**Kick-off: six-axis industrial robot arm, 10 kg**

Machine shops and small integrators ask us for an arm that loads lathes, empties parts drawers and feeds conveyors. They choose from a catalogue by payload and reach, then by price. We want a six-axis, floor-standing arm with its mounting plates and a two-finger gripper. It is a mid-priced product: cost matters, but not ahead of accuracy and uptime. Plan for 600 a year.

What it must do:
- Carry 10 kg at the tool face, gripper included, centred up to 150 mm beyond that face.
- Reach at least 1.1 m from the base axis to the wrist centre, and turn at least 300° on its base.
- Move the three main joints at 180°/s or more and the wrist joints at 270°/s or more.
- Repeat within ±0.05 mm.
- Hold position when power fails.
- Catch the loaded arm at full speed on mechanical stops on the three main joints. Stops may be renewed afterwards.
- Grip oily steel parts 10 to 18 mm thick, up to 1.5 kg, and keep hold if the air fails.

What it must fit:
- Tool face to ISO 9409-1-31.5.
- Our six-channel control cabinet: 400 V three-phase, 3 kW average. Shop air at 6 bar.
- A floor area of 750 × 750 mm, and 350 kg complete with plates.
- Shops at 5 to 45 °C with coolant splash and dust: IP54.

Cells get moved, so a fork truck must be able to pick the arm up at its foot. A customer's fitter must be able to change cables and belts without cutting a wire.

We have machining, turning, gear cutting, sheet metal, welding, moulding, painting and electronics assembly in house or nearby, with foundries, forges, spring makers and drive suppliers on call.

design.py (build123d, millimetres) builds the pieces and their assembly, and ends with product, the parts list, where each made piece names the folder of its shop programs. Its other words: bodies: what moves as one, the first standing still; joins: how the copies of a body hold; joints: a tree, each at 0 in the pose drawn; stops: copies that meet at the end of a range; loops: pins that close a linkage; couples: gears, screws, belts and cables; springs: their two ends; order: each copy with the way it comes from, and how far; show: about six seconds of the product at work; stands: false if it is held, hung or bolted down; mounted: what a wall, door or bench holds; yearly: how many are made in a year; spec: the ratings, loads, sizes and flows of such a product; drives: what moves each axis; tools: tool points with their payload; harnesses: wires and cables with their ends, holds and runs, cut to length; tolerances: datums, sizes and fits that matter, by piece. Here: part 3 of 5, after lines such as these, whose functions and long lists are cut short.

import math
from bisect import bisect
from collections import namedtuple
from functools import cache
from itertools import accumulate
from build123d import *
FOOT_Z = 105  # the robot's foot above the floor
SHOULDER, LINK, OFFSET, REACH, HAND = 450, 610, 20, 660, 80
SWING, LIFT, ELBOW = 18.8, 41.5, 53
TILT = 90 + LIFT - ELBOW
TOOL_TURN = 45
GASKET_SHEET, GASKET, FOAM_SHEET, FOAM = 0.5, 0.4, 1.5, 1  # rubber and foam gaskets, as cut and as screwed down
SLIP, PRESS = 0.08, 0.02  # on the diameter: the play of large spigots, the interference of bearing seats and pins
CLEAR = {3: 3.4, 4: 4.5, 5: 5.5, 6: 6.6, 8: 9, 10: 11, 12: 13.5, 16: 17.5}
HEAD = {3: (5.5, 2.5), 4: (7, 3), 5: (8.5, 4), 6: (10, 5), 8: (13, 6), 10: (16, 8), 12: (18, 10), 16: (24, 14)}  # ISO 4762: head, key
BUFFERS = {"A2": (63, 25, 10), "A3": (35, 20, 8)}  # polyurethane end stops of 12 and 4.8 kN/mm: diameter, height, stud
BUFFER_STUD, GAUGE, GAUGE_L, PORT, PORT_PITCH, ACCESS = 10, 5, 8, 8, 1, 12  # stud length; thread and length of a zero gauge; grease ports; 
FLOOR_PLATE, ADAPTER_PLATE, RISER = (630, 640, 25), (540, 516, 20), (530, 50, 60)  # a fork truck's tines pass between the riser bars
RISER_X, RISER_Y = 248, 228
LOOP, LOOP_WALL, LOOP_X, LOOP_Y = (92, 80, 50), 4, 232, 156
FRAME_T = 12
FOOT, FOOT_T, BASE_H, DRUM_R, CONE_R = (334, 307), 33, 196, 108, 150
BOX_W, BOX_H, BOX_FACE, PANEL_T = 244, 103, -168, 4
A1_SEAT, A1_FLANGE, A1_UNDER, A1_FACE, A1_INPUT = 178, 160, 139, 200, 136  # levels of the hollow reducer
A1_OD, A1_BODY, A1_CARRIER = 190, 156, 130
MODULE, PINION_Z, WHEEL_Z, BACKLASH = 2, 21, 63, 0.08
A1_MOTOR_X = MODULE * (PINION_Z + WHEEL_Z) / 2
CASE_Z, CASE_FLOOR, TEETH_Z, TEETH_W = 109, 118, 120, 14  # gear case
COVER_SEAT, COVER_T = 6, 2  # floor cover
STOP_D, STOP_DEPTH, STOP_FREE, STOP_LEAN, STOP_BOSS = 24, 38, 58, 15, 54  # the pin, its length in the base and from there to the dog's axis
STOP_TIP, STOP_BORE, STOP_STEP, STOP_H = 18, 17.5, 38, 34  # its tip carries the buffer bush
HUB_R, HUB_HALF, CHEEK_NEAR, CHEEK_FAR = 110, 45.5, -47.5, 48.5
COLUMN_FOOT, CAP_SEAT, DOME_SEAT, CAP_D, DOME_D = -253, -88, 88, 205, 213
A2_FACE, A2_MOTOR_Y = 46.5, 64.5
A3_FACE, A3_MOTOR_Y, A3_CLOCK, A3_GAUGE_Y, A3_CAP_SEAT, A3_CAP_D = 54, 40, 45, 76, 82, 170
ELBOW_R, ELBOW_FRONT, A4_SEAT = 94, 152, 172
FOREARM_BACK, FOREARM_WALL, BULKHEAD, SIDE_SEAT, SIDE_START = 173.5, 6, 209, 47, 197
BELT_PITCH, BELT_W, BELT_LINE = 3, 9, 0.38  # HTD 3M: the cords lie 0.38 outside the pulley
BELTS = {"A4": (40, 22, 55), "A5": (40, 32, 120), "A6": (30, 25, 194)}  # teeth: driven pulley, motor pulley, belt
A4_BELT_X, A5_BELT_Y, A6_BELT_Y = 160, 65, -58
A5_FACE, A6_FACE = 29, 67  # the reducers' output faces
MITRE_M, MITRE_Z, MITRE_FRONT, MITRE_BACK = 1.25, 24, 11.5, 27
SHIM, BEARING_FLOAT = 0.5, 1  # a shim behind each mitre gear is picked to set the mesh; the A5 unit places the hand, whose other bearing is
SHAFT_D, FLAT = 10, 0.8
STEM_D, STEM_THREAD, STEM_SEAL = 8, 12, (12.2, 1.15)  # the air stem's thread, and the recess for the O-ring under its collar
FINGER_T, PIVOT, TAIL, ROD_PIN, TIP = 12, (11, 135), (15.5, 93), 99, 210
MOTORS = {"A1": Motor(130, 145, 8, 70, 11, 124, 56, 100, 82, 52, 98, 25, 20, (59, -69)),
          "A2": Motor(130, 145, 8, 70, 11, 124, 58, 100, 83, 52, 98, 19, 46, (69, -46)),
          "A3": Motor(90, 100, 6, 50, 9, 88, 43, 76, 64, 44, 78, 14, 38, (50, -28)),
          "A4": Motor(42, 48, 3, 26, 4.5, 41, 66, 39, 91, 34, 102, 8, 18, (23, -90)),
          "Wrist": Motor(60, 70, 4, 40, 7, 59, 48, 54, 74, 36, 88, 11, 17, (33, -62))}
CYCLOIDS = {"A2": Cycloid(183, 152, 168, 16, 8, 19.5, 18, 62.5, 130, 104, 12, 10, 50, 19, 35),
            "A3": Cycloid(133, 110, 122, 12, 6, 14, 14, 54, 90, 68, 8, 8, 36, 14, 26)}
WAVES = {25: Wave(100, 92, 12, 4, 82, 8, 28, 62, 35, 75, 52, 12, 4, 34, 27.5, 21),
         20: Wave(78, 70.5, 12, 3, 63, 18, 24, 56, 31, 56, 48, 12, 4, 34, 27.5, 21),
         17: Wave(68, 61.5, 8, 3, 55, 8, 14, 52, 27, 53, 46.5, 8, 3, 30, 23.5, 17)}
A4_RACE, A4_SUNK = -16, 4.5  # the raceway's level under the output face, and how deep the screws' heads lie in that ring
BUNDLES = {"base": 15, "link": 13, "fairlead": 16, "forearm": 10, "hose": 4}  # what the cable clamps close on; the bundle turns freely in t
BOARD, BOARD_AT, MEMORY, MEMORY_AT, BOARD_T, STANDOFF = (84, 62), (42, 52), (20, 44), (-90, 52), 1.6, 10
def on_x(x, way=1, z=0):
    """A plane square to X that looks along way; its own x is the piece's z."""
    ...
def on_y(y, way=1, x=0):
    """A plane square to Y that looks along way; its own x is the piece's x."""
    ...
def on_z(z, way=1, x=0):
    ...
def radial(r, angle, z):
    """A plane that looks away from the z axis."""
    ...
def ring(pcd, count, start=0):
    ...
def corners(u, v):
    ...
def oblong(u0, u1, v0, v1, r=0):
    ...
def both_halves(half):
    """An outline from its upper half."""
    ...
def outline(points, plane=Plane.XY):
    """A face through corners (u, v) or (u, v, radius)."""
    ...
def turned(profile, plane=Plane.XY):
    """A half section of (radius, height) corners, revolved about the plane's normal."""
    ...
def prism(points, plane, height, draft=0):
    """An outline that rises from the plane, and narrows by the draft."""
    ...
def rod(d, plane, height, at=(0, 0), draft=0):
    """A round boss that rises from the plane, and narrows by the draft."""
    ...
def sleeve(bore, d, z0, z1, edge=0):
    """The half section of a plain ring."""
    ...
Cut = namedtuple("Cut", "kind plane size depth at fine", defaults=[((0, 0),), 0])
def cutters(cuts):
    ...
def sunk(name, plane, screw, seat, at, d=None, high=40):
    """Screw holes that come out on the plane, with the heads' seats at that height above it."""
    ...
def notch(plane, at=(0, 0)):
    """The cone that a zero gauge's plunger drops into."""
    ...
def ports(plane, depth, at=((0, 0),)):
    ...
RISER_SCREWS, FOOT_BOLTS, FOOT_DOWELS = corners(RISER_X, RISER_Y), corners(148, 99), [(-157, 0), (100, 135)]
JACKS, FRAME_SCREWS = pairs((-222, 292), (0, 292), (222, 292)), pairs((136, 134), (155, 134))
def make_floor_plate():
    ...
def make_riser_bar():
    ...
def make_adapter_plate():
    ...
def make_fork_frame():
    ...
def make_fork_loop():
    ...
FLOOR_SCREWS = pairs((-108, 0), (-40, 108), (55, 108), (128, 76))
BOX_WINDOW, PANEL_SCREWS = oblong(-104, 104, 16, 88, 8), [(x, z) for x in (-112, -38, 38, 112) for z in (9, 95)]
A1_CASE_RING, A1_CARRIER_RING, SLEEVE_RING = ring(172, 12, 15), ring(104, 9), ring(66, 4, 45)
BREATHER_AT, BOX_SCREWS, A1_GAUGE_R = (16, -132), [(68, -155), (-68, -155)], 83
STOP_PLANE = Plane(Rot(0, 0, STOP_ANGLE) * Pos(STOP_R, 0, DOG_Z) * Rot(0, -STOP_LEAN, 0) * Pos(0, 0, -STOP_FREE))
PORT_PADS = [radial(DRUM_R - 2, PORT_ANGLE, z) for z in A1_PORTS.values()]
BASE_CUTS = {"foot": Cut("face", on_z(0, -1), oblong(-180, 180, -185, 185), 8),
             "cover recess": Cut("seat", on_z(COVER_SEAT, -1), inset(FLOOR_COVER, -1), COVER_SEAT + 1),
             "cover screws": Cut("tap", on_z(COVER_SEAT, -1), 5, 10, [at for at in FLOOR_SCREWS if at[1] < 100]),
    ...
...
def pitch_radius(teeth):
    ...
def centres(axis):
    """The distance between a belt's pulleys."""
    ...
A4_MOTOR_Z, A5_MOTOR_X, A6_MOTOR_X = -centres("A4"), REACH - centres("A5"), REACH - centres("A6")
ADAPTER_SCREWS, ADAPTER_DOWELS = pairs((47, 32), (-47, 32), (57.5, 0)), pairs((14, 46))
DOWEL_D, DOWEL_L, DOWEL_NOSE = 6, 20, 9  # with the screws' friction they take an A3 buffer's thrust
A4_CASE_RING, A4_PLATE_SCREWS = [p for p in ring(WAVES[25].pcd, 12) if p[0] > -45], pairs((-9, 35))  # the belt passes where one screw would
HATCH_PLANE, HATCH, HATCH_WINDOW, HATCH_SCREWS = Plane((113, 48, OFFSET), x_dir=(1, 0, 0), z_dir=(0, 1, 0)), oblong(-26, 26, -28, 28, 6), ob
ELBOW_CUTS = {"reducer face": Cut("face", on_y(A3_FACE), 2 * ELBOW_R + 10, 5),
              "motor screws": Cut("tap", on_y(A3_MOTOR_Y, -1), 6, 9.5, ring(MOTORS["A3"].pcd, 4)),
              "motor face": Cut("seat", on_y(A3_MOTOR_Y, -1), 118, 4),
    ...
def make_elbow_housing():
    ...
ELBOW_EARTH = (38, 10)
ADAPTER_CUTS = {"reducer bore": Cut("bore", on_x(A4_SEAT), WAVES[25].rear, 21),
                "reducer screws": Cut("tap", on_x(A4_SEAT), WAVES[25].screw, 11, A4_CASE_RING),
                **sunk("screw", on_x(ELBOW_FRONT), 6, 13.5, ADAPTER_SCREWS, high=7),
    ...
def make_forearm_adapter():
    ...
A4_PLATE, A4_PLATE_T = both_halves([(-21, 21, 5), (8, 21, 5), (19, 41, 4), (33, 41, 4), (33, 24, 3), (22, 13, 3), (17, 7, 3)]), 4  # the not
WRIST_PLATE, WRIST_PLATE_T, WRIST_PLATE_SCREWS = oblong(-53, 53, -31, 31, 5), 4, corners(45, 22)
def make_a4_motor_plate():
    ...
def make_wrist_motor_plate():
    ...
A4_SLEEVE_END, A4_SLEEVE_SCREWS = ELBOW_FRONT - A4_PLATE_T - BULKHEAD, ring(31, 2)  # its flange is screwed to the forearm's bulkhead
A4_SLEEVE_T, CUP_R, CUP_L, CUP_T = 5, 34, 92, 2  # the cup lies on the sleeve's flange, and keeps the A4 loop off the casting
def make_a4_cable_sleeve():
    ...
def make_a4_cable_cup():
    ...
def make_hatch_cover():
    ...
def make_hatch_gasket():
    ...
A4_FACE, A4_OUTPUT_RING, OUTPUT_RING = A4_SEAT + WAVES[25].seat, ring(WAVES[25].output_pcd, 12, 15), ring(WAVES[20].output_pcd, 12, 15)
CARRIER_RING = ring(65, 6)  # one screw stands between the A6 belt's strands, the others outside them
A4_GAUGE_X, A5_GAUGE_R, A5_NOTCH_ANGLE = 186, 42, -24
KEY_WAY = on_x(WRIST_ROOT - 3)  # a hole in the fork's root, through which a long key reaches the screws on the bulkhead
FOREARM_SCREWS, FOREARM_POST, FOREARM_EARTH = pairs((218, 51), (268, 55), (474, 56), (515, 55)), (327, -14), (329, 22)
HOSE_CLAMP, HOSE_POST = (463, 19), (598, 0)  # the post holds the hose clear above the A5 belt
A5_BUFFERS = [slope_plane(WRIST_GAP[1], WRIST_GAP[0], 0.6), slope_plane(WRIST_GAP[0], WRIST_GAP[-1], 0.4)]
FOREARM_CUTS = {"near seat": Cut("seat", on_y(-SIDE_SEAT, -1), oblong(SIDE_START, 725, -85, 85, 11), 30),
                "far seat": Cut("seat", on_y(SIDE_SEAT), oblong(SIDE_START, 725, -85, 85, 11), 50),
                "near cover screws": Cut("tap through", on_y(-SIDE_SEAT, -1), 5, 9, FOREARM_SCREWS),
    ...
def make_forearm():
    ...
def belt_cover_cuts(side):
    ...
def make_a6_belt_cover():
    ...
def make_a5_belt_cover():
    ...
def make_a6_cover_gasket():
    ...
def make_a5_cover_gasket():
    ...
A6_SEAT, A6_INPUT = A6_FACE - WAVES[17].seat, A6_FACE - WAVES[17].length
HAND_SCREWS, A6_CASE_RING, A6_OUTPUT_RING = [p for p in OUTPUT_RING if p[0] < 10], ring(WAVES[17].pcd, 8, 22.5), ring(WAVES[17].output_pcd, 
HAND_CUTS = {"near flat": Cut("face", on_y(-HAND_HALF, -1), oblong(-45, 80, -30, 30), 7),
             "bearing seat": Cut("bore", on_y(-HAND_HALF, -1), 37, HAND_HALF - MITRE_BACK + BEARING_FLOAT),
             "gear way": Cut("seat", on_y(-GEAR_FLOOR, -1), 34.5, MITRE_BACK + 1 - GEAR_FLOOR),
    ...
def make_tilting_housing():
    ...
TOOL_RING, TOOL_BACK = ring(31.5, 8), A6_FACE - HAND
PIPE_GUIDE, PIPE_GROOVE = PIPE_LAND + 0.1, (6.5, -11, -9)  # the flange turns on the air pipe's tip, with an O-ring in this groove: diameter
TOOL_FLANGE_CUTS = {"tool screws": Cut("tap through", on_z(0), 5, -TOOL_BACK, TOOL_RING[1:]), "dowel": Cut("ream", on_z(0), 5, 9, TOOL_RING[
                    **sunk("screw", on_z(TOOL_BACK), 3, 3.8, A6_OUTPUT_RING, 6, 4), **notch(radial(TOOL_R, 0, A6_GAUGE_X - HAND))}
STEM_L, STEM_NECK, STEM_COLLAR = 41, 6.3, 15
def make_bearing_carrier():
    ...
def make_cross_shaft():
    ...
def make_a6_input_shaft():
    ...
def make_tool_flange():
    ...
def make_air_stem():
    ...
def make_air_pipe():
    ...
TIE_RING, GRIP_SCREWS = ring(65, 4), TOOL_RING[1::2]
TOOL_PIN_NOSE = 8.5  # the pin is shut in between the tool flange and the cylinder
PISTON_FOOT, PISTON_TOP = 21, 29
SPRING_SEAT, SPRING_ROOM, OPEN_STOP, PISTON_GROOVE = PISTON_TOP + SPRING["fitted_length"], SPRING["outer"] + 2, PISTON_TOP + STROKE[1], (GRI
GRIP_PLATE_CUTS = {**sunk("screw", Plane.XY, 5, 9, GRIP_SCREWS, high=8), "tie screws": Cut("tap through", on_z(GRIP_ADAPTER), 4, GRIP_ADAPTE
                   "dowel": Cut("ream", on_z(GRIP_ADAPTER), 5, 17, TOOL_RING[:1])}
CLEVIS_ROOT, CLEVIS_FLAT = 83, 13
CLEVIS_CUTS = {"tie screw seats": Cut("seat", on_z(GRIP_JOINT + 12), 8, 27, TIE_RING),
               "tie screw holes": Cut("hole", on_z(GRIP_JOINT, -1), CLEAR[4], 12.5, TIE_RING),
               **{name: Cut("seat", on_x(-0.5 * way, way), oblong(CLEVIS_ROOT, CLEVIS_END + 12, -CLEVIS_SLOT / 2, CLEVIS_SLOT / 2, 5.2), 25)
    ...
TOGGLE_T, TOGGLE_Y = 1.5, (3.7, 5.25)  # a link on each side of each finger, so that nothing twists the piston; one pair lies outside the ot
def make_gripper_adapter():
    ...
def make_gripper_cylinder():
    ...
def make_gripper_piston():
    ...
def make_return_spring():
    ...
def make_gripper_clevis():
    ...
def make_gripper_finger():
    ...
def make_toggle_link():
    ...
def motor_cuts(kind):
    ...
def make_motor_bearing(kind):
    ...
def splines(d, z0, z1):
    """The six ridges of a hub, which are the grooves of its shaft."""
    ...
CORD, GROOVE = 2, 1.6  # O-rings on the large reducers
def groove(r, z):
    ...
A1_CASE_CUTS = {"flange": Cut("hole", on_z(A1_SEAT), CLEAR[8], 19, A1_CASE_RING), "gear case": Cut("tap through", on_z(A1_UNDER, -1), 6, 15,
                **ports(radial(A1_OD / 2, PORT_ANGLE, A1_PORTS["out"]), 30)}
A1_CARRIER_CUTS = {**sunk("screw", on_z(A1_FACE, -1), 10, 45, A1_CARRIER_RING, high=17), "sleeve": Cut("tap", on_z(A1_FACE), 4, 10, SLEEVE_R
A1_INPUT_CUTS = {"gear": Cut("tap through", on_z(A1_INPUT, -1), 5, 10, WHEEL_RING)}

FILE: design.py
def make_a1_reducer_case():
    r, bore = (A1_BODY - SLIP) / 2, A1_CARRIER / 2 + 0.3
    return make_turned([(bore, BASE_H), (r - 0.8, BASE_H), (r, BASE_H - 0.8), *groove(r, A1_SEAT + 6), (r, A1_SEAT), (A1_OD / 2, A1_SEAT), (A1_OD / 2, A1_FLANGE), (r, A1_FLANGE),
                        (r, A1_UNDER), (bore, A1_UNDER), (bore, 165), (bore + 4, 169), (bore, 173)], A1_CASE_CUTS)


def make_a1_reducer_carrier():
    r = (A1_CARRIER - SLIP) / 2
    return make_turned([(28, A1_FACE), (r - 0.5, A1_FACE), (r, A1_FACE - 0.5), (r, 173), (r + 4, 169), (r, 165), (r, A1_UNDER + 0.5), (39, A1_UNDER + 0.5), (39, A1_INPUT + 10.3),
                        (28, A1_INPUT + 10.3), (28, 166), (31, 169), (28, 172)], A1_CARRIER_CUTS)


def make_a1_reducer_input():
    return make_turned([(20, A1_INPUT), (38, A1_INPUT), (38, A1_INPUT + 10), (27.7, A1_INPUT + 10), (27.7, 166), (30.7, 169), (27.7, 172), (27.7, BASE_H), (20, BASE_H)], A1_INPUT_CUTS)


def cycloid_cuts(axis):
    c = CYCLOIDS[axis]
    cuts = {"flange": Cut("hole", on_z(-c.seat), CLEAR[c.screw], c.flange + 1, ring(c.pcd, c.count)), **ports(on_z(-c.length, -1), 8, ring(c.carrier_pcd, 2, 90))}
    if axis == "A2":
        cuts["tongue"] = Cut("tap through", Plane(on_z(-c.length, -1).location * A2_TONGUE), 4, 7, TONGUE_SCREWS)
    return cuts


def carrier_cuts(axis):
    c = CYCLOIDS[axis]
    return {"output": Cut("tap", on_z(0), c.carrier_screw, 2 * c.carrier_screw + 1, A2_CARRIER_RING if axis == "A2" else A3_CARRIER_RING)}


def make_cycloid_case(axis):
    c = CYCLOIDS[axis]
    r, bore, race = (c.body - SLIP) / 2, c.carrier / 2 + 0.3, -c.seat - c.flange / 2
    return make_turned([(bore, -3), (r - 0.8, -3), (r, -3.8), *groove(r, 5 - c.seat), (r, -c.seat), (c.od / 2, -c.seat), (c.od / 2, -c.seat - c.flange), (r, -c.seat - c.flange),
                        (r, -c.length, 3), (0, -c.length), (0, 8 - c.length), (bore, 8 - c.length), (bore, race - 4), (bore + 4, race), (bore, race + 4)], cycloid_cuts(axis))


def make_cycloid_carrier(axis):
    c = CYCLOIDS[axis]
    r, bore, race = c.carrier / 2, c.shaft / 2 + 6.3, -c.seat - c.flange / 2
    return make_turned([(bore, -6.2), (c.bush / 2, -6.2), (c.bush / 2, 0), (r, 0), (r, race + 4), (r + 4, race), (r, race - 4), (r, 8.3 - c.length), (bore, 8.3 - c.length),
                        (bore, race - 3), (bore + 3, race), (bore, race + 3)], carrier_cuts(axis))


def make_cycloid_input(axis):
    c = CYCLOIDS[axis]
    r, race = c.shaft / 2 + 6, -c.seat - c.flange / 2
    with BuildPart() as shaft:
        add(turned([(c.shaft / 2, -7), (r, -7), (r, race + 3), (r + 3, race), (r, race - 3), (r, 8.3 - c.length), (0, 8.3 - c.length), (0, -30), (c.shaft / 2, -30)]))
        add(splines(c.shaft, -30, -7))
    return shaft.part

def wave_cuts(size, part):
    w = WAVES[size]
    case = {"flange": Cut("hole", on_z(-w.flange), CLEAR[w.screw], w.seat - w.flange + 1, ring(w.pcd, w.count, 180 / w.count))}
    if size == 25:
        case = {**sunk("screw", on_z(-w.seat), w.screw, w.seat - w.flange - A4_SUNK, A4_CASE_RING, 8.5, A4_SUNK + 1), **notch(radial(w.od / 2, 180, A4_GAUGE_X - A4_FACE))}
    return {"case": case,
            "output": {"face": Cut("tap through", on_z(0), w.output_screw, 9, ring(w.output_pcd, w.output_count, 180 / w.output_count))},
            "input": {"hub": Cut("tap through", on_z(-w.length, -1), 3, 6, ring(w.hub_pcd, 6))}}[part]


def make_wave_case(size):
    w = WAVES[size]
    bore, hub = w.output / 2 + 0.2, w.hub / 2 + 0.3
    race = [(31.7, -10.3), (31.7, A4_RACE - 5.3), (bore, A4_RACE - 5.3), (bore, A4_RACE - 4), (bore + 4, A4_RACE), (bore, A4_RACE + 4)] if size == 25 else [(bore, -10.3)]
    return make_turned([(bore, -2.5), (w.front / 2, -2.5), (w.front / 2, -w.flange), (w.od / 2, -w.flange), (w.od / 2, -w.seat), (w.rear / 2, -w.seat), (w.rear / 2, 3 - w.length),
                        (w.rear / 2 - 0.5, 2.5 - w.length), (hub, 2.5 - w.length), (hub, -10.3), *race], wave_cuts(size, "case"))


def make_wave_output(size):
    r = WAVES[size].output / 2
    race = [(32, -10), (32, A4_RACE - 5), (r, A4_RACE - 5), (r, A4_RACE - 4), (r + 4, A4_RACE), (r, A4_RACE + 4)] if size == 25 else [(r - 0.3, -10), (r, -9.7)]
    return make_turned([(13, -10), *race, (r, -0.3), (r - 0.3, 0), (13, 0)], wave_cuts(size, "output"))


def make_wave_input(size):
    w = WAVES[size]
    return make_turned([(w.bore / 2, -w.length), (w.hub / 2, -w.length), (w.hub / 2, -10.3), (12.7, -10.3), (12.7, -2.5), (w.bore / 2, -2.5)], wave_cuts(size, "input"))


# ---------------------------------------------------------------- bought belts, pulleys, mitre gears and bearings
HUBS = {"A4 drive pulley": (MOTORS["A4"].shaft, 0, 10.2), "A5 drive pulley": (MOTORS["Wrist"].shaft, -9.5, 8), "A6 drive pulley": (MOTORS["Wrist"].shaft, 0, 11.6),
        "Cross shaft pulley": (SHAFT_D, 0, 14), "Mitre gear": (SHAFT_D, 21.5, 10)}  # bore, the set screw's level, the radius there
SET_SCREW_L = 4


def flatted_bore(d):
    return rod(d, on_z(-40), 80) - prism(oblong(d / 2 - FLAT, d, -d, d), on_z(-40), 80)


def set_screw(hub):
    """The tapped hole over a bore's flat."""
    bore, z, r = HUBS[hub]
    return {"set screw": Cut("tap through", on_x(r, 1, z), 3, r - bore / 2 + FLAT + 0.1)}


def make_pulley(teeth, name=None, hub=0, hub_d=16, flanges=True):
    """HTD 3M, its belt about z = 0; without a named hub it is screwed to a reducer's input."""
    r, half, w = pitch_radius(teeth) - BELT_LINE, BELT_W / 2 + 0.5, WAVES[20]
    with BuildPart() as pulley:
        with BuildSketch():
            Circle(r)
            with PolarLocations(r - 0.15, teeth):
                Circle(1.1, mode=Mode.SUBTRACT)
        extrude(amount=half + (not flanges), both=True)
        if flanges:
            add([rod(2 * r + 5, on_z(half), 1), rod(2 * r + 5, on_z(-half, -1), 1)])
        if hub:
            add(rod(hub_d, on_z(-half - 1, -1), hub))
        if name:
            add([flatted_bore(HUBS[name][0]), *cutters(set_screw(name))], mode=Mode.SUBTRACT)
        else:
            add([rod(w.bore, on_z(-10), 20), rod(w.hub, on_z(-half, -1), 2), *(rod(CLEAR[3], on_z(-10), 20, at) for at in ring(w.hub_pcd, 6))], mode=Mode.SUBTRACT)
    return pulley.part


def make_belt(axis):
    """The driven pulley lies at the origin, the motor's toward +x."""
    big, small, teeth = BELTS[axis]
    r1, r2, apart = pitch_radius(big), pitch_radius(small), centres(axis)
    lean = math.asin((r1 - r2) / apart)
    wrap, run = r1 * (math.pi / 2 + lean), apart * math.cos(lean)

    def spot(s, out):
        if s < wrap:
            return -(r1 + out) * math.cos(s / r1), (r1 + out) * math.sin(s / r1)
        if s < wrap + run:
            return (r1 + out) * math.sin(lean) + (s - wrap) * math.cos(lean), (r1 + out) * math.cos(lean) - (s - wrap) * math.sin(lean)
        turn = lean + (s - wrap - run) / r2
        return apart + (r2 + out) * math.sin(turn), (r2 + out) * math.cos(turn)

    tooth = [(-0.95, 0), (-0.4, 1.05), (0.4, 1.05), (0.95, 0)]
    inside = [spot(k * BELT_PITCH + u, 0.02 - BELT_LINE - deep) for k in range(teeth // 2 + 1) for u, deep in tooth][2:-2]
    a, b = spot(wrap, 0.8), spot(wrap + run, 0.8)
    with BuildPart() as belt:
        with BuildSketch():
            with BuildLine():
                Line(a, b)
                ThreePointArc(b, (apart + r2 + 0.8, 0), (b[0], -b[1]))
                Line((b[0], -b[1]), (a[0], -a[1]))
                ThreePointArc((a[0], -a[1]), (-r1 - 0.8, 0), a)
            make_face()
            add(outline(both_halves(inside)), mode=Mode.SUBTRACT)
        extrude(amount=BELT_W)
    return belt.part


def make_mitre_gear():
    """The cones' apex lies at the origin; the teeth are those of the spur gear on the back cone, and shrink toward the apex."""
    r = MITRE_M * MITRE_Z / 2
    cone, virtual = r * math.sqrt(2), MITRE_Z * math.sqrt(2)

    def gap_point(side, rise):
        turn = math.radians(side * (180 / virtual - tooth_half(MITRE_M, virtual, cone + rise, BACKLASH)))
        out = ((cone + rise) * math.cos(turn) - cone) / math.sqrt(2)
        return Vector(r + out, (cone + rise) * math.sin(turn), r - out)

    rises = [k * MITRE_M for k in (-1.25, -0.4, 0.4, 1.2)]
    section = [gap_point(1, h) for h in rises] + [gap_point(-1, h) for h in rises[::-1]]
    gap = Solid.make_loft([Wire.make_polygon([p * share for p in section]) for share in (0.6, 1.1)], ruled=True)
    with BuildPart() as gear:
        add(turned([(0, MITRE_FRONT), (10, MITRE_FRONT), (11.4, 10.1), (15.9, 14.1), (13, 17), (10, 17), (10, MITRE_BACK - 1), (6.3, MITRE_BACK - 1), (6.3, MITRE_BACK - SHIM), (0, MITRE_BACK - SHIM)]))
        with PolarLocations(0, MITRE_Z, 90 / MITRE_Z):
            add(gap, mode=Mode.SUBTRACT)
        add([flatted_bore(SHAFT_D), rod(SHAFT_D, on_z(MITRE_BACK - 2), 3), *cutters(set_screw("Mitre gear"))], mode=Mode.SUBTRACT)
    return gear.part


BEARINGS = {"6805": (25, 28.8, 37, 7), "6800": (10, 12.9, 19, 5), "6900": (10, 13.8, 22, 6)}


def make_inner_ring(name):
    bore, race, _, width = BEARINGS[name]
    return make_turned(sleeve(bore, race, 0, width))


def make_outer_ring(name):
    _, race, outside, width = BEARINGS[name]
    return make_turned(sleeve(race + 0.4, outside, 0, width, 0.3))


# ---------------------------------------------------------------- bought small parts
def make_screw(kind, d, length):
    head, key = HEAD[d]
    shank = [(0, -length), (d / 2 - 0.1 * d, -length), (d / 2, 0.1 * d - length)]
    tops = {"Cap": [(d / 2, 0), (head / 2, 0), (head / 2, 0.9 * d), (head / 2 - 0.1 * d, d), (0, d)],
            "Button": [(d / 2, 0), (0.95 * d, 0), (0.95 * d, 0.1 * d), (0.55 * d, 0.55 * d), (0, 0.55 * d)],
            "Countersunk": [(d / 2, -0.62 * d - 0.06), (1.12 * d, -0.06), (0, -0.06)],
            "Set": [(d / 2, 0), (0, 0)],
            "Washer head": [(d / 2, 0), (1.5 * d, 0), (1.5 * d, 1.2), (d, 1.4), (0.6 * d, 0.7 * d), (0, 0.7 * d)]}
    with BuildPart() as screw:
        add(turned(shank + tops[kind]))
        with BuildSketch(on_z(tops[kind][-1][1])):
            RegularPolygon({"Cap": key, "Set": d / 2}.get(kind, 0.65 * d) / 2, 6, major_radius=False)
        extrude(amount=-0.45 * d, mode=Mode.SUBTRACT)
    return screw.part


def make_hexagon(flats, height, male=0, length=0, female=0, depth=0):
    with BuildPart() as piece:
        with BuildSketch():
            RegularPolygon(flats / 2, 6, major_radius=False)
        extrude(amount=height)
        if male:
            add(rod(male, on_z(0, -1), length))
        if female:
            add(rod(female, on_z(height, -1), depth), mode=Mode.SUBTRACT)
    return piece.part


def make_pin(d, length):
    return make_turned(sleeve(0, d, 0, length, 0.1 * d))


def make_diamond_pin(d, length, nose, play=0.03):
    """Its shank is pressed in. Its nose bears on two narrow lands, and forgives 2.5 times its play each way along x, the line to the other locator."""
    slide, shank, lead = (d - play) / 2, (d + PRESS) / 2, 0.1 * d
    with BuildPart() as pin:
        add(turned([(0, 0), (slide - lead, 0), (slide, lead), (slide, nose), (shank, nose), (shank, length - lead), (shank - lead, length), (0, length)]))
        add([prism([(side * u * d, v * d) for u, v in both_halves([(0.35, 0), (0.1, 0.48), (0.1, 1), (1, 1)])], Plane.XY, nose) for side in (1, -1)], mode=Mode.SUBTRACT)
    return pin.part


def make_o_ring(bore, cord):
    with BuildPart() as o_ring:
        Torus((bore + cord) / 2, cord / 2)
    return o_ring.part


def make_lip_seal(bore, d, width):
    return make_turned([(d / 2, 0), (d / 2, width), (d / 2 - 2, width), (d / 2 - 2, 2), (bore / 2 + 2.5, 2), (bore / 2 + 2.5, width - 1), (bore / 2, width - 1), (bore / 2, width - 2), (bore / 2 + 1, 0)])


CLAMP_FOOT = 3


def clamp_eye(d):
    """The middle of a P-clip's loop, from its screw."""
    return Vector(d / 2 + 8, 0, d / 2 + 1.25)


def make_cable_clamp(d):
    eye = clamp_eye(d)
    with BuildPart() as clamp:
        with BuildSketch(Plane.XZ):
            with Locations((eye.X, eye.Z)):
                Circle(d / 2 + 1.15)
            Polygon((-6, 0), (eye.X, 0), (eye.X, CLAMP_FOOT), (-6, CLAMP_FOOT), align=None)
            with Locations((eye.X, eye.Z)):
                Circle(d / 2, mode=Mode.SUBTRACT)
        extrude(amount=6, both=True)
        Hole(2.65)
    return clamp.part


def make_socket(name):
    """A square-flanged socket with its mated plug."""
    _, flange, body = SOCKETS[name]
    with BuildPart() as socket:
        extrude(outline(oblong(-flange / 2, flange / 2, -flange / 2, flange / 2, 3)), 3)
        add(turned([(0, -SOCKET_DEPTH), (body / 2, -SOCKET_DEPTH), (body / 2, 12), (body / 2 + 1, 12), (body / 2 + 1, 34), (body / 2 - 3, 36), (body / 2 - 3, 72),
                    (body / 2 - 5, 76), (body / 2 - 5, 92), (0, 92)]))
        with Locations(*corners(flange / 2 - 3.5, flange / 2 - 3.5)):
            Hole(CLEAR[3] / 2)
        if name == "Motor":
            add(rod(INSERT_D + 0.1, on_z(-SOCKET_DEPTH), SOCKET_DEPTH + INSERT_NOSE + 0.5), mode=Mode.SUBTRACT)
    return socket.part


def make_power_insert():
    r, rim = SOCKETS["Motor"][2] / 2, INSERT_THREAD - SOCKET_DEPTH
    return make_turned([(0, -INSERT_DEPTH), (r + 2.5, -INSERT_DEPTH, 1), (r + 2.5, rim), (r, rim), (r, -SOCKET_DEPTH), (INSERT_D / 2, -SOCKET_DEPTH), (INSERT_D / 2, INSERT_NOSE), (0, INSERT_NOSE)])


AIR_COUPLING = [(2, -8), (6, -8), (6, 0), (10, 0), (10, 22), (7, 24), (7, 48), (4, 50), (4, 70), (2, 70)]
AIR_UNION = [(1.25, -15), (UNION_D / 2 - 0.5, -15), (UNION_D / 2 - 0.5, -6), (UNION_D / 2, -6), (UNION_D / 2, 0), (5.5, 0), (5.5, 4), (4.5, 4), (4.5, 12), (1.25, 12)]
BREATHER = [(0, -12), (6, -12), (6, 0), (10, 0), (10, 8), (7, 8), (7, 18), (13, 18), (13, 32, 4), (0, 32)]
A5_BUFFER = [(0, -6), (2.8, -6), (3.3, -5), (3.3, 0), (9, 0), (8, 2.5, 1), (0, 2.5)]
SWIVEL_STUD = [(1.25, -4), (2.5, -4), (2.5, 0), (4.5, 0), (4.5, 3), (3, 3), (3, 8), (1.25, 8)]
HUB_PLUG = [(0, -5), (5.6, -5), (6.5, -4), (6.5, 0), (9, 0), (8, 1.8), (0, 1.8)]


def make_buffer(name):
    d, height, screw = BUFFERS[name]
    return make_turned([(0, -BUFFER_STUD), (screw / 2 - 0.8, -BUFFER_STUD), (screw / 2, 0.8 - BUFFER_STUD), (screw / 2, 0), (d / 2, 0), (d / 2, height, 2), (0, height)])


def make_zero_gauge():
    """A threaded cartridge; the mastering probe pushes its sprung plunger out, into the notch of the next link."""
    with BuildPart() as gauge:
        add(make_screw("Set", GAUGE, GAUGE_L - 1))
        add(rod(2, on_z(1 - GAUGE_L, -1), 1, draft=35))
    return gauge.part


def make_swivel_elbow():
    with BuildPart() as elbow:
        add(turned([(0, 3.2), (5, 3.2), (5, 15.5, 2), (0, 15.5)]))
        add(rod(7.6, on_x(0, -1, 11), 9))
        add([rod(6.1, on_z(3), 5.2), rod(2.5, on_z(0), 13), rod(2.4, on_x(0, -1, 11), 10)], mode=Mode.SUBTRACT)
    return elbow.part


FLOOR = Location()
BASE = Pos(0, 0, FOOT_Z)
TURRET = BASE * Rot(0, 0, SWING)
COLUMN = TURRET * Pos(0, 0, SHOULDER)
ARM = COLUMN * Rot(0, -LIFT, 0)
BARREL_AT = ARM * Pos(LINK, 0, 0) * Rot(0, ELBOW, 0)
FORE = BARREL_AT * Pos(0, 0, OFFSET)
WRIST = FORE * Pos(REACH, 0, 0) * Rot(0, TILT, 0)
TOOL = WRIST * on_x(HAND).location * Rot(0, 0, TOOL_TURN)


def put(frame, plane, turn=0, at=(0, 0)):
    return frame * plane.location * Pos(*at) * Rot(0, 0, turn)


def spot(place, x=0, y=0, z=0):
    return (place * Pos(x, y, z)).position


def way(place, x=0, y=0, z=1):
    return (spot(place, x, y, z) - place.position).normalized()


PANEL_IN = put(BASE, on_y(BOX_FACE - GASKET, -1))
PANEL_OUT = PANEL_IN * Pos(0, 0, PANEL_T)
BOARD_PLACE, MEMORY_PLACE = (put(PANEL_OUT * Pos(*at), on_z(-STANDOFF, -1), 180) for at in (BOARD_AT, MEMORY_AT))
MOTOR_AT = {"A1": put(BASE, on_z(CASE_Z, 1, A1_MOTOR_X), -90), "A2": put(COLUMN, on_y(A2_MOTOR_Y, -1), -90), "A3": put(BARREL_AT, on_y(A3_MOTOR_Y), -A3_CLOCK),
            "A4": put(FORE, on_x(ELBOW_FRONT - A4_PLATE_T, 1, A4_MOTOR_Z)), "A5": put(FORE, on_y(SIDE_SEAT, 1, A5_MOTOR_X), 180), "A6": put(FORE, on_y(-SIDE_SEAT, -1, A6_MOTOR_X), 180)}
ROTOR_AT = {**MOTOR_AT, "A1": MOTOR_AT["A1"] * Rot(0, 0, 90), "A4": MOTOR_AT["A4"] * Rot(0, 0, 180)}
A2_UNIT, A3_UNIT = put(ARM, on_y(A2_FACE)), put(ARM, on_y(A3_FACE, -1, LINK))
A4_UNIT, A5_UNIT, A6_UNIT = put(FORE, on_x(A4_FACE)), put(FORE, on_y(A5_FACE, -1, REACH)), put(WRIST, on_x(A6_FACE))
CROSS, SPINDLE = put(FORE, on_y(0, -1, REACH)), put(WRIST, on_x(0))
MESH = -TILT % (360 / MITRE_Z)  # turns the A6 input so that the mitre gears mesh
TONGUE_AT, BRACKET_AT = put(A2_UNIT, on_z(-CYCLOIDS["A2"].length, -1)) * A2_TONGUE, put(BARREL_AT, on_y(A3_MOTOR_Y - MOTORS["A3"].brake_end, -1))
UNION_AT = put(BRACKET_AT, BRACKET_CUTS["air union"].plane, 0, (UNION_X, PLUG_ROW))
POSTS = {"base": put(BASE * Pos(*POST_AT), on_z(CASE_Z, -1)), "forearm": put(FORE, on_y(40.5, -1), 90, FOREARM_POST), "swivel": put(FORE, on_y(SIDE_SEAT), 70, HOSE_POST)}
CLAMPS = {"base": POSTS["base"] * Pos(0, 0, 55), "cheek": put(COLUMN, CHEEK_WALL, 180, CHEEK_CLAMP), "root": put(TONGUE_AT, on_z(TONGUE_T), 90, TONGUE_CLAMP), "link": put(ARM, TROUGH, 90, CLAMP_AT),
          "elbow": put(BRACKET_AT, on_z(BRACKET_T), 90, BRACKET_CLAMPS["elbow"]), "wrist": put(BRACKET_AT * Pos(*BRACKET_CLAMPS["wrist"]), on_z(0, -1), -90),
          "forearm": POSTS["forearm"] * Pos(0, 0, 30), "hose": put(FORE, on_y(SIDE_SEAT), 90, HOSE_CLAMP), "swivel": POSTS["swivel"] * Pos(0, 0, 30), "fairlead": put(ARM, TROUGH, 90, FAIRLEAD_AT)}
ARM_CLAMPS, WRIST_CLAMPS = ("root", "link", "elbow", "cheek"), ("forearm", "wrist")
WHEELS = {"A4 drive pulley-1": put(FORE, on_x(A4_BELT_X, 1, A4_MOTOR_Z), 180), "A5 drive pulley-1": put(FORE, on_y(A5_BELT_Y, 1, A5_MOTOR_X), 180),
          "A6 drive pulley-1": put(FORE, on_y(A6_BELT_Y, -1, A6_MOTOR_X), 180), "Cross shaft pulley-1": CROSS * Pos(0, 0, -A6_BELT_Y),
          "Mitre gear-1": CROSS, "Mitre gear-2": SPINDLE * Rot(0, 0, MESH)}
SET_SCREWS = {copy: put(place, on_x(HUBS[copy[:-2]][0] / 2 - FLAT + SET_SCREW_L, 1, HUBS[copy[:-2]][1])) for copy, place in WHEELS.items()}
EARTHS = [put(BASE * Pos(*CASE_EARTHS[0]), on_z(CASE_Z, -1)), put(ARM, TROUGH, 0, BOND_AT), put(FORE, on_x(ELBOW_FRONT, -1), 0, ELBOW_EARTH), put(FORE, on_y(40.5, -1), 0, FOREARM_EARTH),
          put(BASE * Pos(*CASE_EARTHS[1]), on_z(CASE_Z, -1)), put(PANEL_IN * Pos(*PANEL_EARTH), on_z(0, -1))]
LOCK_WASHER_T, LUG_T = 0.8, 0.8
DOWEL_LINE = math.degrees(math.atan2(FOOT_DOWELS[1][1] - FOOT_DOWELS[0][1], FOOT_DOWELS[1][0] - FOOT_DOWELS[0][0]))
SWIVEL = put(FORE, on_y(A5_FACE + STEM_L, 1, REACH))
JAWS = [TOOL, TOOL * Rot(0, 0, 180)]
TOGGLE_ANGLE = math.degrees(math.atan2(TAIL[1] - ROD_PIN, TAIL[0]))
TOGGLES = [put(jaw, on_y(side * y + TOGGLE_T / 2, -1), TOGGLE_ANGLE, (0, ROD_PIN)) for jaw, y in zip(JAWS, TOGGLE_Y) for side in (-1, 1)]
BUSHES = {"A2": put(COLUMN, on_y(A2_FACE)), "A3": put(BARREL_AT, on_y(A3_FACE, -1))}


def mouths(frame, cut, depth=0):
    """The places of a feature, that far under its mouth."""
    return [put(frame, cut.plane.offset(-depth), 0, at) for at in cut.at]


# Each gauge is screwed in until its tip lies level with the gap that it looks across, and locked there.
GAUGES = [put(COLUMN, on_z(COLUMN_FOOT + GAUGE_L, 1, A1_GAUGE_R)), *mouths(COLUMN, COLUMN_CUTS["A2 gauge"], 8), *mouths(ARM, LINK_CUTS["A3 gauge"], 12),
          *mouths(FORE, FOREARM_CUTS["A4 gauge"], 8.5), *mouths(FORE, FOREARM_CUTS["A5 gauge"], 1), *mouths(WRIST, HAND_CUTS["A6 gauge"], 0.5)]
GREASE_PLUGS = [place for frame, cuts in ((BASE, CASE_CUTS), (BASE, A1_CASE_CUTS), (A2_UNIT, cycloid_cuts("A2")), (A3_UNIT, cycloid_cuts("A3")), (WRIST, HAND_CUTS))
                for place in mouths(frame, cuts["grease ports"])]
ACCESS_PLUGS = [*(put(BASE, plane) for plane in PORT_PADS), put(FORE, KEY_WAY)]
GUARDS = {"A2": put(COLUMN, on_y(A2_GUARD_Y, -1)), "A3": put(ARM, on_y(A3_GUARD_Y, -1, LINK))}

# ---------------------------------------------------------------- screws: size, the body that carries them, the face under their heads, where they stand on it
ONE, ON_SITE = [(0, 0)], ("risers", "foot", "frames")  # all others come with a locking patch, which also seals threads that go through a wall
SCREWS = {
    "risers": (("Countersunk", 12, 100), "base", put(FLOOR, on_z(FOOT_Z)), RISER_SCREWS),
    "foot": (("Cap", 16, 50), "base", put(BASE, on_z(FOOT_T)), FOOT_BOLTS),
    "frames": (("Cap", 10, 30), "base", put(BASE, on_z(FOOT_T + FRAME_T)), BASE_CUTS["frame screws"].at),
    "floor cover": (("Button", 5, 10), "base", put(BASE, on_z(COVER_SEAT - COVER_T, -1)), FLOOR_SCREWS),
    "panel": (("Button", 5, 12), "base", PANEL_OUT, PANEL_SCREWS),
    "box": (("Button", 4, 6), "base", put(BASE, on_z(BOX_H)), BOX_SCREWS),  # they close the threads for a guard over the plugs
    "sockets": (("Cap", 3, 8), "base", PANEL_OUT * Pos(0, 0, 3), SOCKET_SCREWS),
    "resolver board": (("Cap", 3, 8), "base", BOARD_PLACE * Pos(0, 0, BOARD_T), BOARD_HOLES),
    "memory board": (("Cap", 3, 8), "base", MEMORY_PLACE * Pos(0, 0, BOARD_T), MEMORY_HOLES),
    "A1 case": (("Cap", 8, 35), "base", put(BASE, on_z(A1_FLANGE, -1)), A1_CASE_RING),
    "A1 carrier": (("Cap", 10, 60), "column", put(TURRET, A1_CARRIER_CUTS["screw seats"].plane), A1_CARRIER_RING),
    "A1 sleeve": (("Cap", 4, 12), "column", put(TURRET, on_z(A1_FACE + 5)), SLEEVE_RING),
    "centre gear": (("Cap", 5, 16), "A1 input", put(BASE, WHEEL_CUTS["screw seats"].plane), WHEEL_RING),
    "gear case": (("Cap", 6, 35), "base", put(BASE, CASE_CUTS["case screw seats"].plane), CASE_RING),
    "pinion": (("Countersunk", END_SCREW, 16), "A1 rotor", put(BASE, on_z(TEETH_Z + END_SEAT + END_WASHER_T, 1, A1_MOTOR_X)), ONE),
    "A1 motor": (("Cap", 8, 20), "base", put(MOTOR_AT["A1"], on_z(-MOTORS["A1"].flange, -1)), motor_cuts("A1")["flange"].at),
    "A2 case": (("Cap", 8, 35), "link arm", put(ARM, on_y(A2_SEAT - CYCLOIDS["A2"].flange, -1)), A2_CASE_RING),
    "A2 carrier": (("Cap", 10, 25), "column", put(COLUMN, COLUMN_CUTS["reducer screw seats"].plane), A2_CARRIER_RING),
    "A2 motor": (("Cap", 8, 25), "column", put(MOTOR_AT["A2"], on_z(-MOTORS["A2"].flange, -1)), motor_cuts("A2")["flange"].at),
    "A2 tongue": (("Cap", 4, 10), "link arm", TONGUE_AT * Pos(0, 0, TONGUE_T), TONGUE_SCREWS),
    "A2 guard": (("Button", 3, 8), "column", GUARDS["A2"] * Pos(0, 0, GUARD_T), A2_GUARD_SCREWS),
    **{f"shoulder cap {seat}": (("Washer head", 6, length), "column", put(COLUMN, CAP_PLANE.offset(seat)), at) for (seat, at), length in zip(CAP_SEATS.items(), (16, 12))},
    "motor dome": (("Cap", 5, 25), "column", put(COLUMN, DOME_PLANE.offset(17)), DOME_SCREWS),
    "A3 case": (("Cap", 6, 25), "link arm", put(ARM, on_y(A3_SEAT + CYCLOIDS["A3"].flange, 1, LINK)), A3_CASE_RING),
    "A3 carrier": (("Cap", 8, 20), "elbow", put(BARREL_AT, ELBOW_CUTS["reducer screw seats"].plane), A3_CARRIER_RING),
    "A3 motor": (("Cap", 6, 16), "elbow", put(MOTOR_AT["A3"], on_z(-MOTORS["A3"].flange, -1)), motor_cuts("A3")["flange"].at),
    "plug bracket": (("Button", 4, 8), "elbow", BRACKET_AT * A3_TONGUE * Pos(0, 0, BRACKET_T), TONGUE_SCREWS),
    "A3 guard": (("Button", 3, 8), "link arm", GUARDS["A3"] * Pos(0, 0, GUARD_T), A3_GUARD_SCREWS),
    "hatch": (("Button", 4, 10), "elbow", put(BARREL_AT, HATCH_PLANE.offset(GASKET + COVER_T)), HATCH_SCREWS),
    **{f"link cover {seat}": (("Washer head", 5, length), "link arm", put(ARM, SIDE.offset(GASKET + seat)), at) for (seat, at), length in zip(SIDE_SCREWS.items(), (10, 12, 16, 25))},
    "elbow cap": (("Cap", 5, 20), "link arm", put(ARM, on_y(A3_CAP_SEAT + GASKET + 12, 1, LINK)), A3_CAP_SCREWS),
    "adapter": (("Cap", 6, 25), "elbow", put(FORE, ADAPTER_CUTS["screw seats"].plane), ADAPTER_SCREWS),
    "A4 case": (("Cap", 4, 25), "elbow", A4_UNIT * Pos(0, 0, -WAVES[25].flange - A4_SUNK), A4_CASE_RING),
    "A4 pulley": (("Button", 3, 16), "A4 input", put(FORE, on_x(A4_BELT_X - 6, -1)), ring(WAVES[25].hub_pcd, 6)),
    "A4 motor": (("Cap", 3, 8), "elbow", put(MOTOR_AT["A4"], on_z(-MOTORS["A4"].flange, -1)), motor_cuts("A4")["flange"].at),
    "A4 plate": (("Cap", 4, 10), "elbow", put(FORE, on_x(ELBOW_FRONT - A4_PLATE_T, -1)), A4_PLATE_SCREWS),
    "A4 output": (("Cap", 4, 16), "forearm", put(FORE, on_x(BULKHEAD)), A4_OUTPUT_RING),

    "A4 sleeve": (("Button", 3, 14), "forearm", put(FORE, on_x(BULKHEAD + A4_SLEEVE_T + CUP_T)), A4_SLEEVE_SCREWS),
    "A5 case": (("Cap", 3, 14), "forearm", put(A5_UNIT, on_z(-WAVES[20].seat, -1)), ring(WAVES[20].pcd, 12, 15)),
    "A5 pulley": (("Button", 3, 16), "A5 input", put(FORE, on_y(A5_BELT_Y + 6, 1, REACH)), ring(WAVES[20].hub_pcd, 6)),
    "A5 output": (("Cap", 4, 60), "hand", put(WRIST, HAND_CUTS["screw seats"].plane), HAND_SCREWS),
    "bearing carrier": (("Cap", 3, 12), "forearm", CROSS * Pos(0, 0, 51), CARRIER_RING),
    **{f"{axis} motor": (("Cap", 4, 12), "forearm", put(MOTOR_AT[axis], on_z(-MOTORS["Wrist"].flange, -1)), motor_cuts("Wrist")["flange"].at) for axis in ("A5", "A6")},
    **{f"{axis} plate": (("Cap", 4, 12), "forearm", MOTOR_AT[axis] * Pos(0, 0, WRIST_PLATE_T), WRIST_PLATE_SCREWS) for axis in ("A5", "A6")},
    **{f"{axis} cover": (("Washer head", 5, 12), "forearm", put(FORE, belt_cover_cuts(side)["screw holes"].plane), FOREARM_SCREWS) for axis, side in (("A5", 1), ("A6", -1))},
    "A6 case": (("Cap", 3, 12), "hand", A6_UNIT * Pos(0, 0, -WAVES[17].flange), A6_CASE_RING),
    "A6 shaft": (("Cap", 3, 8), "A6 input", put(SPINDLE * Rot(0, 0, MESH), on_z(A6_INPUT - 4, -1)), ring(WAVES[17].hub_pcd, 6)),
    "tool flange": (("Cap", 3, 10), "flange", put(TOOL, TOOL_FLANGE_CUTS["screw seats"].plane), A6_OUTPUT_RING),
    "gripper": (("Cap", 5, 16), "flange", put(TOOL, GRIP_PLATE_CUTS["screw seats"].plane), GRIP_SCREWS),
    "gripper ties": (("Cap", 4, 55), "flange", put(TOOL, CLEVIS_CUTS["tie screw seats"].plane), TIE_RING),
    **{f"{name} clamp": (("Button", 5, length), body, CLAMPS[name] * Pos(0, 0, CLAMP_FOOT), ONE)
       for name, body, length in (("base", "base", 10), ("root", "link arm", 8), ("link", "link arm", 8), ("elbow", "elbow", 8), ("forearm", "forearm", 10), ("hose", "forearm", 8),
                                  ("swivel", "forearm", 8), ("cheek", "column", 10), ("wrist", "elbow", 8), ("fairlead", "link arm", 8))},
}


def screws(*size):
    piece = make_screw(*size)
    return [place * Pos(*at) * piece for kind, _, place, pattern in SCREWS.values() if kind == size for at in pattern]


def many(piece, count, first=1):
    return [f"{piece}-{k}" for k in range(first, first + count)]


def screw_piece(size):
    return "{} screw M{}x{}".format(*size) + " with thread lock" * all(size != SCREWS[label][0] for label in ON_SITE)


def screw_copies(label):
    size, _, _, pattern = SCREWS[label]
    before = list(SCREWS.values())[:list(SCREWS).index(label)]
    return many(screw_piece(size), len(pattern), 1 + sum(len(other[3]) for other in before if other[0] == size))


def each(piece, places):
    return [place * piece for place in places]


def motor_bearings(kind, *axes):
    return each(make_motor_bearing(kind), [MOTOR_AT[axis] * Pos(0, 0, z) for axis in axes for z in (-1, 7 - MOTORS[kind].brake_end)])


if __name__ == "__main__":
    assembly = Compound(children=[
        FLOOR * make_floor_plate(),  # Floor plate-1
        *each(make_riser_bar(), [Pos(0, y, FLOOR_PLATE[2]) for y in (RISER_Y, -RISER_Y)]),  # Riser bar
        Pos(0, 0, FOOT_Z - ADAPTER_PLATE[2]) * make_adapter_plate(),  # Adapter plate-1
        *each(make_hexagon(24, 10, 16, 50), [Pos(*at, 50.5) for at in JACKS]),  # Levelling screw
        *each(make_hexagon(24, 14.8, female=16, depth=15), [Pos(*at, FLOOR_PLATE[2]) for at in JACKS]),  # Lock nut
        BASE * Pos(*FOOT_DOWELS[0], -14) * make_pin(10, 24),  # Foot dowel-1
        put(BASE * Pos(*FOOT_DOWELS[1]), on_z(10, -1), -DOWEL_LINE) * make_diamond_pin(10, 24, 10, SLIP),  # Foot diamond pin-1
        *each(make_fork_frame(), [put(BASE, on_z(FOOT_T), turn) for turn in (0, 180)]),  # Fork frame
        *each(make_fork_loop(), [BASE * Pos(x, y, FOOT_T + FRAME_T + LOOP[2] / 2) for x in (LOOP_X, -LOOP_X) for y in (LOOP_Y, -LOOP_Y)]),  # Fork loop
        BASE * make_base(),  # Base-1
        BASE * Pos(0, 0, COVER_SEAT - COVER_T) * make_floor_cover(),  # Floor cover-1
        BASE * Pos(*BREATHER_AT, BOX_H - 1) * make_turned(BREATHER),  # Breather-1
        *each(make_zero_gauge(), GAUGES),  # Zero gauge
        put(BASE, STOP_PLANE) * make_a1_stop_pin(),  # A1 stop pin-1
        put(BASE, STOP_PLANE.offset(STOP_STEP)) * make_turned(sleeve(STOP_BORE, STOP_D, 0, STOP_H, 1)),  # A1 stop buffer-1
        put(COLUMN, DOG_PLANE) * make_a1_stop_dog(),  # A1 stop dog-1
        put(BASE, on_y(BOX_FACE, -1)) * make_panel_gasket(),  # Panel gasket-1
        PANEL_IN * make_connector_panel(),  # Connector panel-1
        PANEL_OUT * Pos(*SOCKETS["Motor"][0]) * make_socket("Motor"),  # Power socket-1
        PANEL_OUT * Pos(*SOCKETS["Motor"][0]) * make_power_insert(),  # Power insert-1
        PANEL_OUT * Pos(*SOCKETS["Data"][0]) * make_socket("Data"),  # Data socket-1
        PANEL_OUT * Pos(*AIR_AT) * make_turned(AIR_COUPLING),  # Air coupling-1
        *each(make_turned(sleeve(3, 4.2, 0, STANDOFF)), [put(PANEL_OUT * Pos(*at), on_z(0, -1)) for at in STANDOFFS]),  # Board standoff
        BOARD_PLACE * make_resolver_board(),  # Resolver board-1
        MEMORY_PLACE * make_memory_board(),  # Memory board-1
        BASE * make_a1_reducer_case(),  # A1 reducer case-1
        TURRET * make_a1_reducer_carrier(),  # A1 reducer output-1
        BASE * make_a1_reducer_input(),  # A1 reducer input-1
        BASE * Pos(0, 0, A1_SEAT + 6) * make_o_ring(A1_BODY - 2 * GROOVE, CORD),  # A1 O ring-1
        BASE * make_centre_gear(),  # Centre gear-1
        BASE * Pos(A1_MOTOR_X, 0, TEETH_Z) * make_pinion(),  # Pinion-1
        BASE * Pos(A1_MOTOR_X, 0, TEETH_Z + END_SEAT) * make_pinion_washer(),  # Pinion washer-1
        BASE * make_gear_case(),  # Gear case-1
        BASE * Pos(0, 0, CASE_FLOOR - 7) * make_lip_seal(50, 65, 7),  # A1 lip seal-1
        *each(make_screw("Set", PORT, PORT), GREASE_PLUGS),  # Grease plug
        *each(make_turned(HUB_PLUG), ACCESS_PLUGS),  # Access plug
        TURRET * Pos(0, 0, A1_FACE) * make_a1_cable_sleeve(),  # A1 cable sleeve-1
        TURRET * Pos(0, 0, A1_FACE) * make_turned(sleeve(BUNDLES["base"], GRIP_BUSH[0] + 0.8, *GRIP_BUSH[1:], 1)),  # Cable grip bush-1
        COLUMN * make_column(),  # Column-1
        put(COLUMN, on_y(CAP_SEAT, -1)) * make_cap_gasket(),  # Cap gasket-1
        COLUMN * make_shoulder_cap(),  # Shoulder cap-1
        put(COLUMN, on_y(DOME_SEAT)) * make_dome_gasket(),  # Dome gasket-1
        put(COLUMN, DOME_PLANE) * make_motor_dome(),  # Motor dome-1
        GUARDS["A2"] * make_a2_guard_ring(),  # A2 guard ring-1
        BUSHES["A2"] * make_a2_centring_bush(),  # A2 centring bush-1
        BUSHES["A2"] * Pos(0, 0, -3) * make_o_ring(CYCLOIDS["A2"].bush - 2 * BUSH_GROOVE[2], 1.5),  # A2 bush O ring-1
        put(COLUMN, on_y(A2_FACE + 13.8, -1)) * make_lip_seal(19, 35, 7),  # A2 lip seal-1
        *each(make_buffer("A2"), [put(COLUMN, plane) for _, plane in A2_BUFFERS]),  # A2 stop buffer
        *each(make_buffer("A3"), [put(ARM, plane) for _, plane in A3_BUFFERS]),  # A3 stop buffer
        *each(make_turned(A5_BUFFER), [put(FORE, p) for p in A5_BUFFERS]),  # A5 stop buffer
        A2_UNIT * make_cycloid_case("A2"),  # A2 reducer case-1
        put(COLUMN, on_y(A2_FACE)) * make_cycloid_carrier("A2"),  # A2 reducer output-1
        put(COLUMN, on_y(A2_FACE), 90) * make_cycloid_input("A2"),  # A2 reducer input-1
        put(ARM, on_y(A2_SEAT + 5)) * make_o_ring(CYCLOIDS["A2"].body - 2 * GROOVE, CORD),  # A2 O ring-1
        ARM * make_link_arm(),  # Link arm-1
        put(ARM, on_y(-HUB_HALF)) * make_a2_seal_ring(),  # A2 seal ring-1
        put(ARM, on_y(A2_SEAL[2] - HUB_HALF, -1)) * make_lip_seal(*A2_SEAL),  # A2 cheek lip seal-1
        put(ARM, SIDE) * make_link_gasket(),  # Link gasket-1
        ARM * make_link_cover(),  # Link cover-1
        put(ARM, GLIDE_LAND.offset(-GLIDE_T)) * make_glide_pad(),  # Glide pad-1
        put(ARM, on_y(A3_CAP_SEAT, 1, LINK)) * make_elbow_gasket(),  # Elbow gasket-1
        put(ARM, on_y(A3_CAP_SEAT + GASKET, 1, LINK)) * make_elbow_cap(),  # Elbow cap-1
        GUARDS["A3"] * make_a3_guard_ring(),  # A3 guard ring-1
        TONGUE_AT * make_cable_tongue(),  # Cable tongue-1
        BRACKET_AT * make_plug_bracket(),  # Plug bracket-1
        UNION_AT * make_turned(AIR_UNION),  # Air union-1
        A3_UNIT * make_cycloid_case("A3"),  # A3 reducer case-1
        put(BARREL_AT, on_y(A3_FACE, -1)) * make_cycloid_carrier("A3"),  # A3 reducer output-1
        put(BARREL_AT, on_y(A3_FACE, -1), A3_CLOCK) * make_cycloid_input("A3"),  # A3 reducer input-1
        put(ARM, on_y(A3_SEAT - 5, 1, LINK)) * make_o_ring(CYCLOIDS["A3"].body - 2 * GROOVE, CORD),  # A3 O ring-1
        BARREL_AT * make_elbow_housing(),  # Elbow housing-1
        put(BARREL_AT, on_y(A3_SEAL[2] - A3_FACE, -1)) * make_lip_seal(*A3_SEAL),  # A3 cheek lip seal-1
        put(BARREL_AT, HATCH_PLANE) * make_hatch_gasket(),  # Hatch gasket-1
        put(BARREL_AT, HATCH_PLANE.offset(GASKET)) * make_hatch_cover(),  # Hatch cover-1
        BUSHES["A3"] * make_a3_centring_bush(),  # A3 centring bush-1
        BUSHES["A3"] * Pos(0, 0, -3) * make_o_ring(CYCLOIDS["A3"].bush - 2 * BUSH_GROOVE[2], 1.5),  # A3 bush O ring-1
        put(BARREL_AT, on_y(A3_FACE - 9.8)) * make_lip_seal(14, 26, 7),  # A3 lip seal-1
        FORE * make_forearm_adapter(),  # Forearm adapter-1
        MOTOR_AT["A4"] * make_a4_motor_plate(),  # A4 motor plate-1
        A4_UNIT * make_wave_case(25),  # A4 reducer case-1
        A4_UNIT * make_wave_output(25),  # A4 reducer output-1
        A4_UNIT * make_wave_input(25),  # A4 reducer input-1
        A5_UNIT * make_wave_case(20),  # Wrist reducer case-1
        put(WRIST, on_y(A5_FACE, -1)) * make_wave_output(20),  # Wrist reducer output-1
        A5_UNIT * make_wave_input(20),  # Wrist reducer input-1
        *each(make_pulley(BELTS["A4"][0]), [put(FORE, on_x(A4_BELT_X, -1)), put(FORE, on_y(A5_BELT_Y, 1, REACH))]),  # Driven pulley
        WHEELS["A4 drive pulley-1"] * make_pulley(BELTS["A4"][1], "A4 drive pulley", flanges=False),  # A4 drive pulley-1
        put(FORE, on_x(A4_BELT_X - BELT_W / 2), 180) * make_belt("A4"),  # A4 belt-1
        FORE * make_forearm(),  # Forearm-1
        put(FORE, on_x(BULKHEAD)) * make_a4_cable_sleeve(),  # A4 cable sleeve-1
        put(FORE, on_x(BULKHEAD + A4_SLEEVE_T)) * make_a4_cable_cup(),  # A4 cable cup-1
        *each(make_wrist_motor_plate(), [MOTOR_AT["A5"], MOTOR_AT["A6"]]),  # Wrist motor plate
        WHEELS["A5 drive pulley-1"] * make_pulley(BELTS["A5"][1], "A5 drive pulley", 7),  # A5 drive pulley-1
        put(FORE, on_y(A5_BELT_Y - BELT_W / 2, 1, REACH), 180) * make_belt("A5"),  # A5 belt-1
        WHEELS["A6 drive pulley-1"] * make_pulley(BELTS["A6"][1], "A6 drive pulley"),  # A6 drive pulley-1
        put(FORE, on_y(A6_BELT_Y + BELT_W / 2, -1, REACH), 180) * make_belt("A6"),  # A6 belt-1
        WHEELS["Cross shaft pulley-1"] * make_pulley(BELTS["A6"][0], "Cross shaft pulley", 1, 13.5),  # Cross shaft pulley-1
        put(FORE, on_y(SIDE_SEAT)) * make_a5_cover_gasket(),  # A5 cover gasket-1
        FORE * make_a5_belt_cover(),  # A5 belt cover-1
        put(FORE, on_y(-SIDE_SEAT, -1)) * make_a6_cover_gasket(),  # A6 cover gasket-1
        FORE * make_a6_belt_cover(),  # A6 belt cover-1
        *each(make_turned(sleeve(5.3, 10, 0, FOAM)), [put(FORE, on_y(side * SIDE_SEAT, side), 0, at) for side in (1, -1) for at in FOREARM_SCREWS]),  # Gasket washer
        CROSS * Pos(0, 0, 71.5) * make_turned(HUB_PLUG),  # Hub plug-1
        CROSS * make_bearing_carrier(),  # Bearing carrier-1
        CROSS * make_cross_shaft(),  # Cross shaft-1
        CROSS * Pos(0, 0, MITRE_BACK) * make_inner_ring("6805"),  # Hand bearing inner ring-1
        CROSS * Pos(0, 0, MITRE_BACK) * make_outer_ring("6805"),  # Hand bearing outer ring-1
        CROSS * Pos(0, 0, MITRE_BACK) * make_inner_ring("6800"),  # Gear bearing inner ring-1
        CROSS * Pos(0, 0, MITRE_BACK) * make_outer_ring("6800"),  # Gear bearing outer ring-1
        CROSS * Pos(0, 0, 45) * make_inner_ring("6900"),  # Pulley bearing inner ring-1
        CROSS * Pos(0, 0, 45) * make_outer_ring("6900"),  # Pulley bearing outer ring-1
        *each(make_mitre_gear(), [WHEELS["Mitre gear-1"], WHEELS["Mitre gear-2"]]),  # Mitre gear
        *each(make_turned(sleeve(SHAFT_D + 0.1, 13, MITRE_BACK - SHIM, MITRE_BACK)), [CROSS, SPINDLE]),  # Mitre shim
        *each(make_screw("Set", 3, SET_SCREW_L), SET_SCREWS.values()),  # Set screw
        WRIST * make_tilting_housing(),  # Tilting housing-1
        SPINDLE * Rot(0, 0, MESH) * make_a6_input_shaft(),  # A6 input shaft-1
        A6_UNIT * make_wave_case(17),  # A6 reducer case-1
        A6_UNIT * Rot(0, 0, TOOL_TURN) * make_wave_output(17),  # A6 reducer output-1
        A6_UNIT * Rot(0, 0, MESH) * make_wave_input(17),  # A6 reducer input-1
        SPINDLE * make_air_pipe(),  # Air pipe-1
        put(WRIST, on_y(A5_FACE)) * make_air_stem(),  # Air stem-1
        put(WRIST, on_y(A5_FACE - STEM_SEAL[1] / 2)) * make_o_ring(9, 1.5),  # Stem O ring-1
        SWIVEL * make_swivel_elbow(),  # Swivel elbow-1
        SWIVEL * make_turned(SWIVEL_STUD),  # Swivel stud-1
        TOOL * make_tool_flange(),  # Tool flange-1
        put(FORE, on_x(ELBOW_FRONT - DOWEL_NOSE), 0, ADAPTER_DOWELS[0]) * make_pin(DOWEL_D, DOWEL_L),  # Dowel-1
        put(FORE, on_x(ELBOW_FRONT - DOWEL_NOSE), 90, ADAPTER_DOWELS[1]) * make_diamond_pin(DOWEL_D, DOWEL_L, DOWEL_NOSE),  # Diamond pin-1
        TOOL * Pos(*TOOL_RING[0], -TOOL_PIN_NOSE) * make_diamond_pin(5, 24, TOOL_PIN_NOSE),  # Tool diamond pin-1
        TOOL * make_gripper_adapter(),  # Gripper adapter-1
        TOOL * make_gripper_cylinder(),  # Gripper cylinder-1
        TOOL * Pos(0, 0, PIPE_GROOVE[1] + 1) * make_o_ring(3.7, 1.5),  # Pipe O ring-1
        TOOL * Pos(0, 0, -3.25) * make_o_ring(5, 2),  # Tool O ring-1
        TOOL * make_gripper_piston(),  # Gripper piston-1
        TOOL * Pos(0, 0, PISTON_GROOVE[1] + 2) * make_o_ring(49.5, 3),  # Piston O ring-1
        TOOL * Pos(0, 0, PISTON_TOP) * make_return_spring(),  # Return spring-1
        TOOL * make_gripper_clevis(),  # Gripper clevis-1
        *each(make_gripper_finger(), [put(jaw, on_y(FINGER_T / 2, -1)) for jaw in JAWS]),  # Gripper finger
        *each(make_toggle_link(), TOGGLES),  # Toggle link
        *each(make_pin(5, 26), [put(jaw, on_y(CLEVIS_FLAT, -1), 0, PIVOT) for jaw in JAWS]),  # Pivot pin
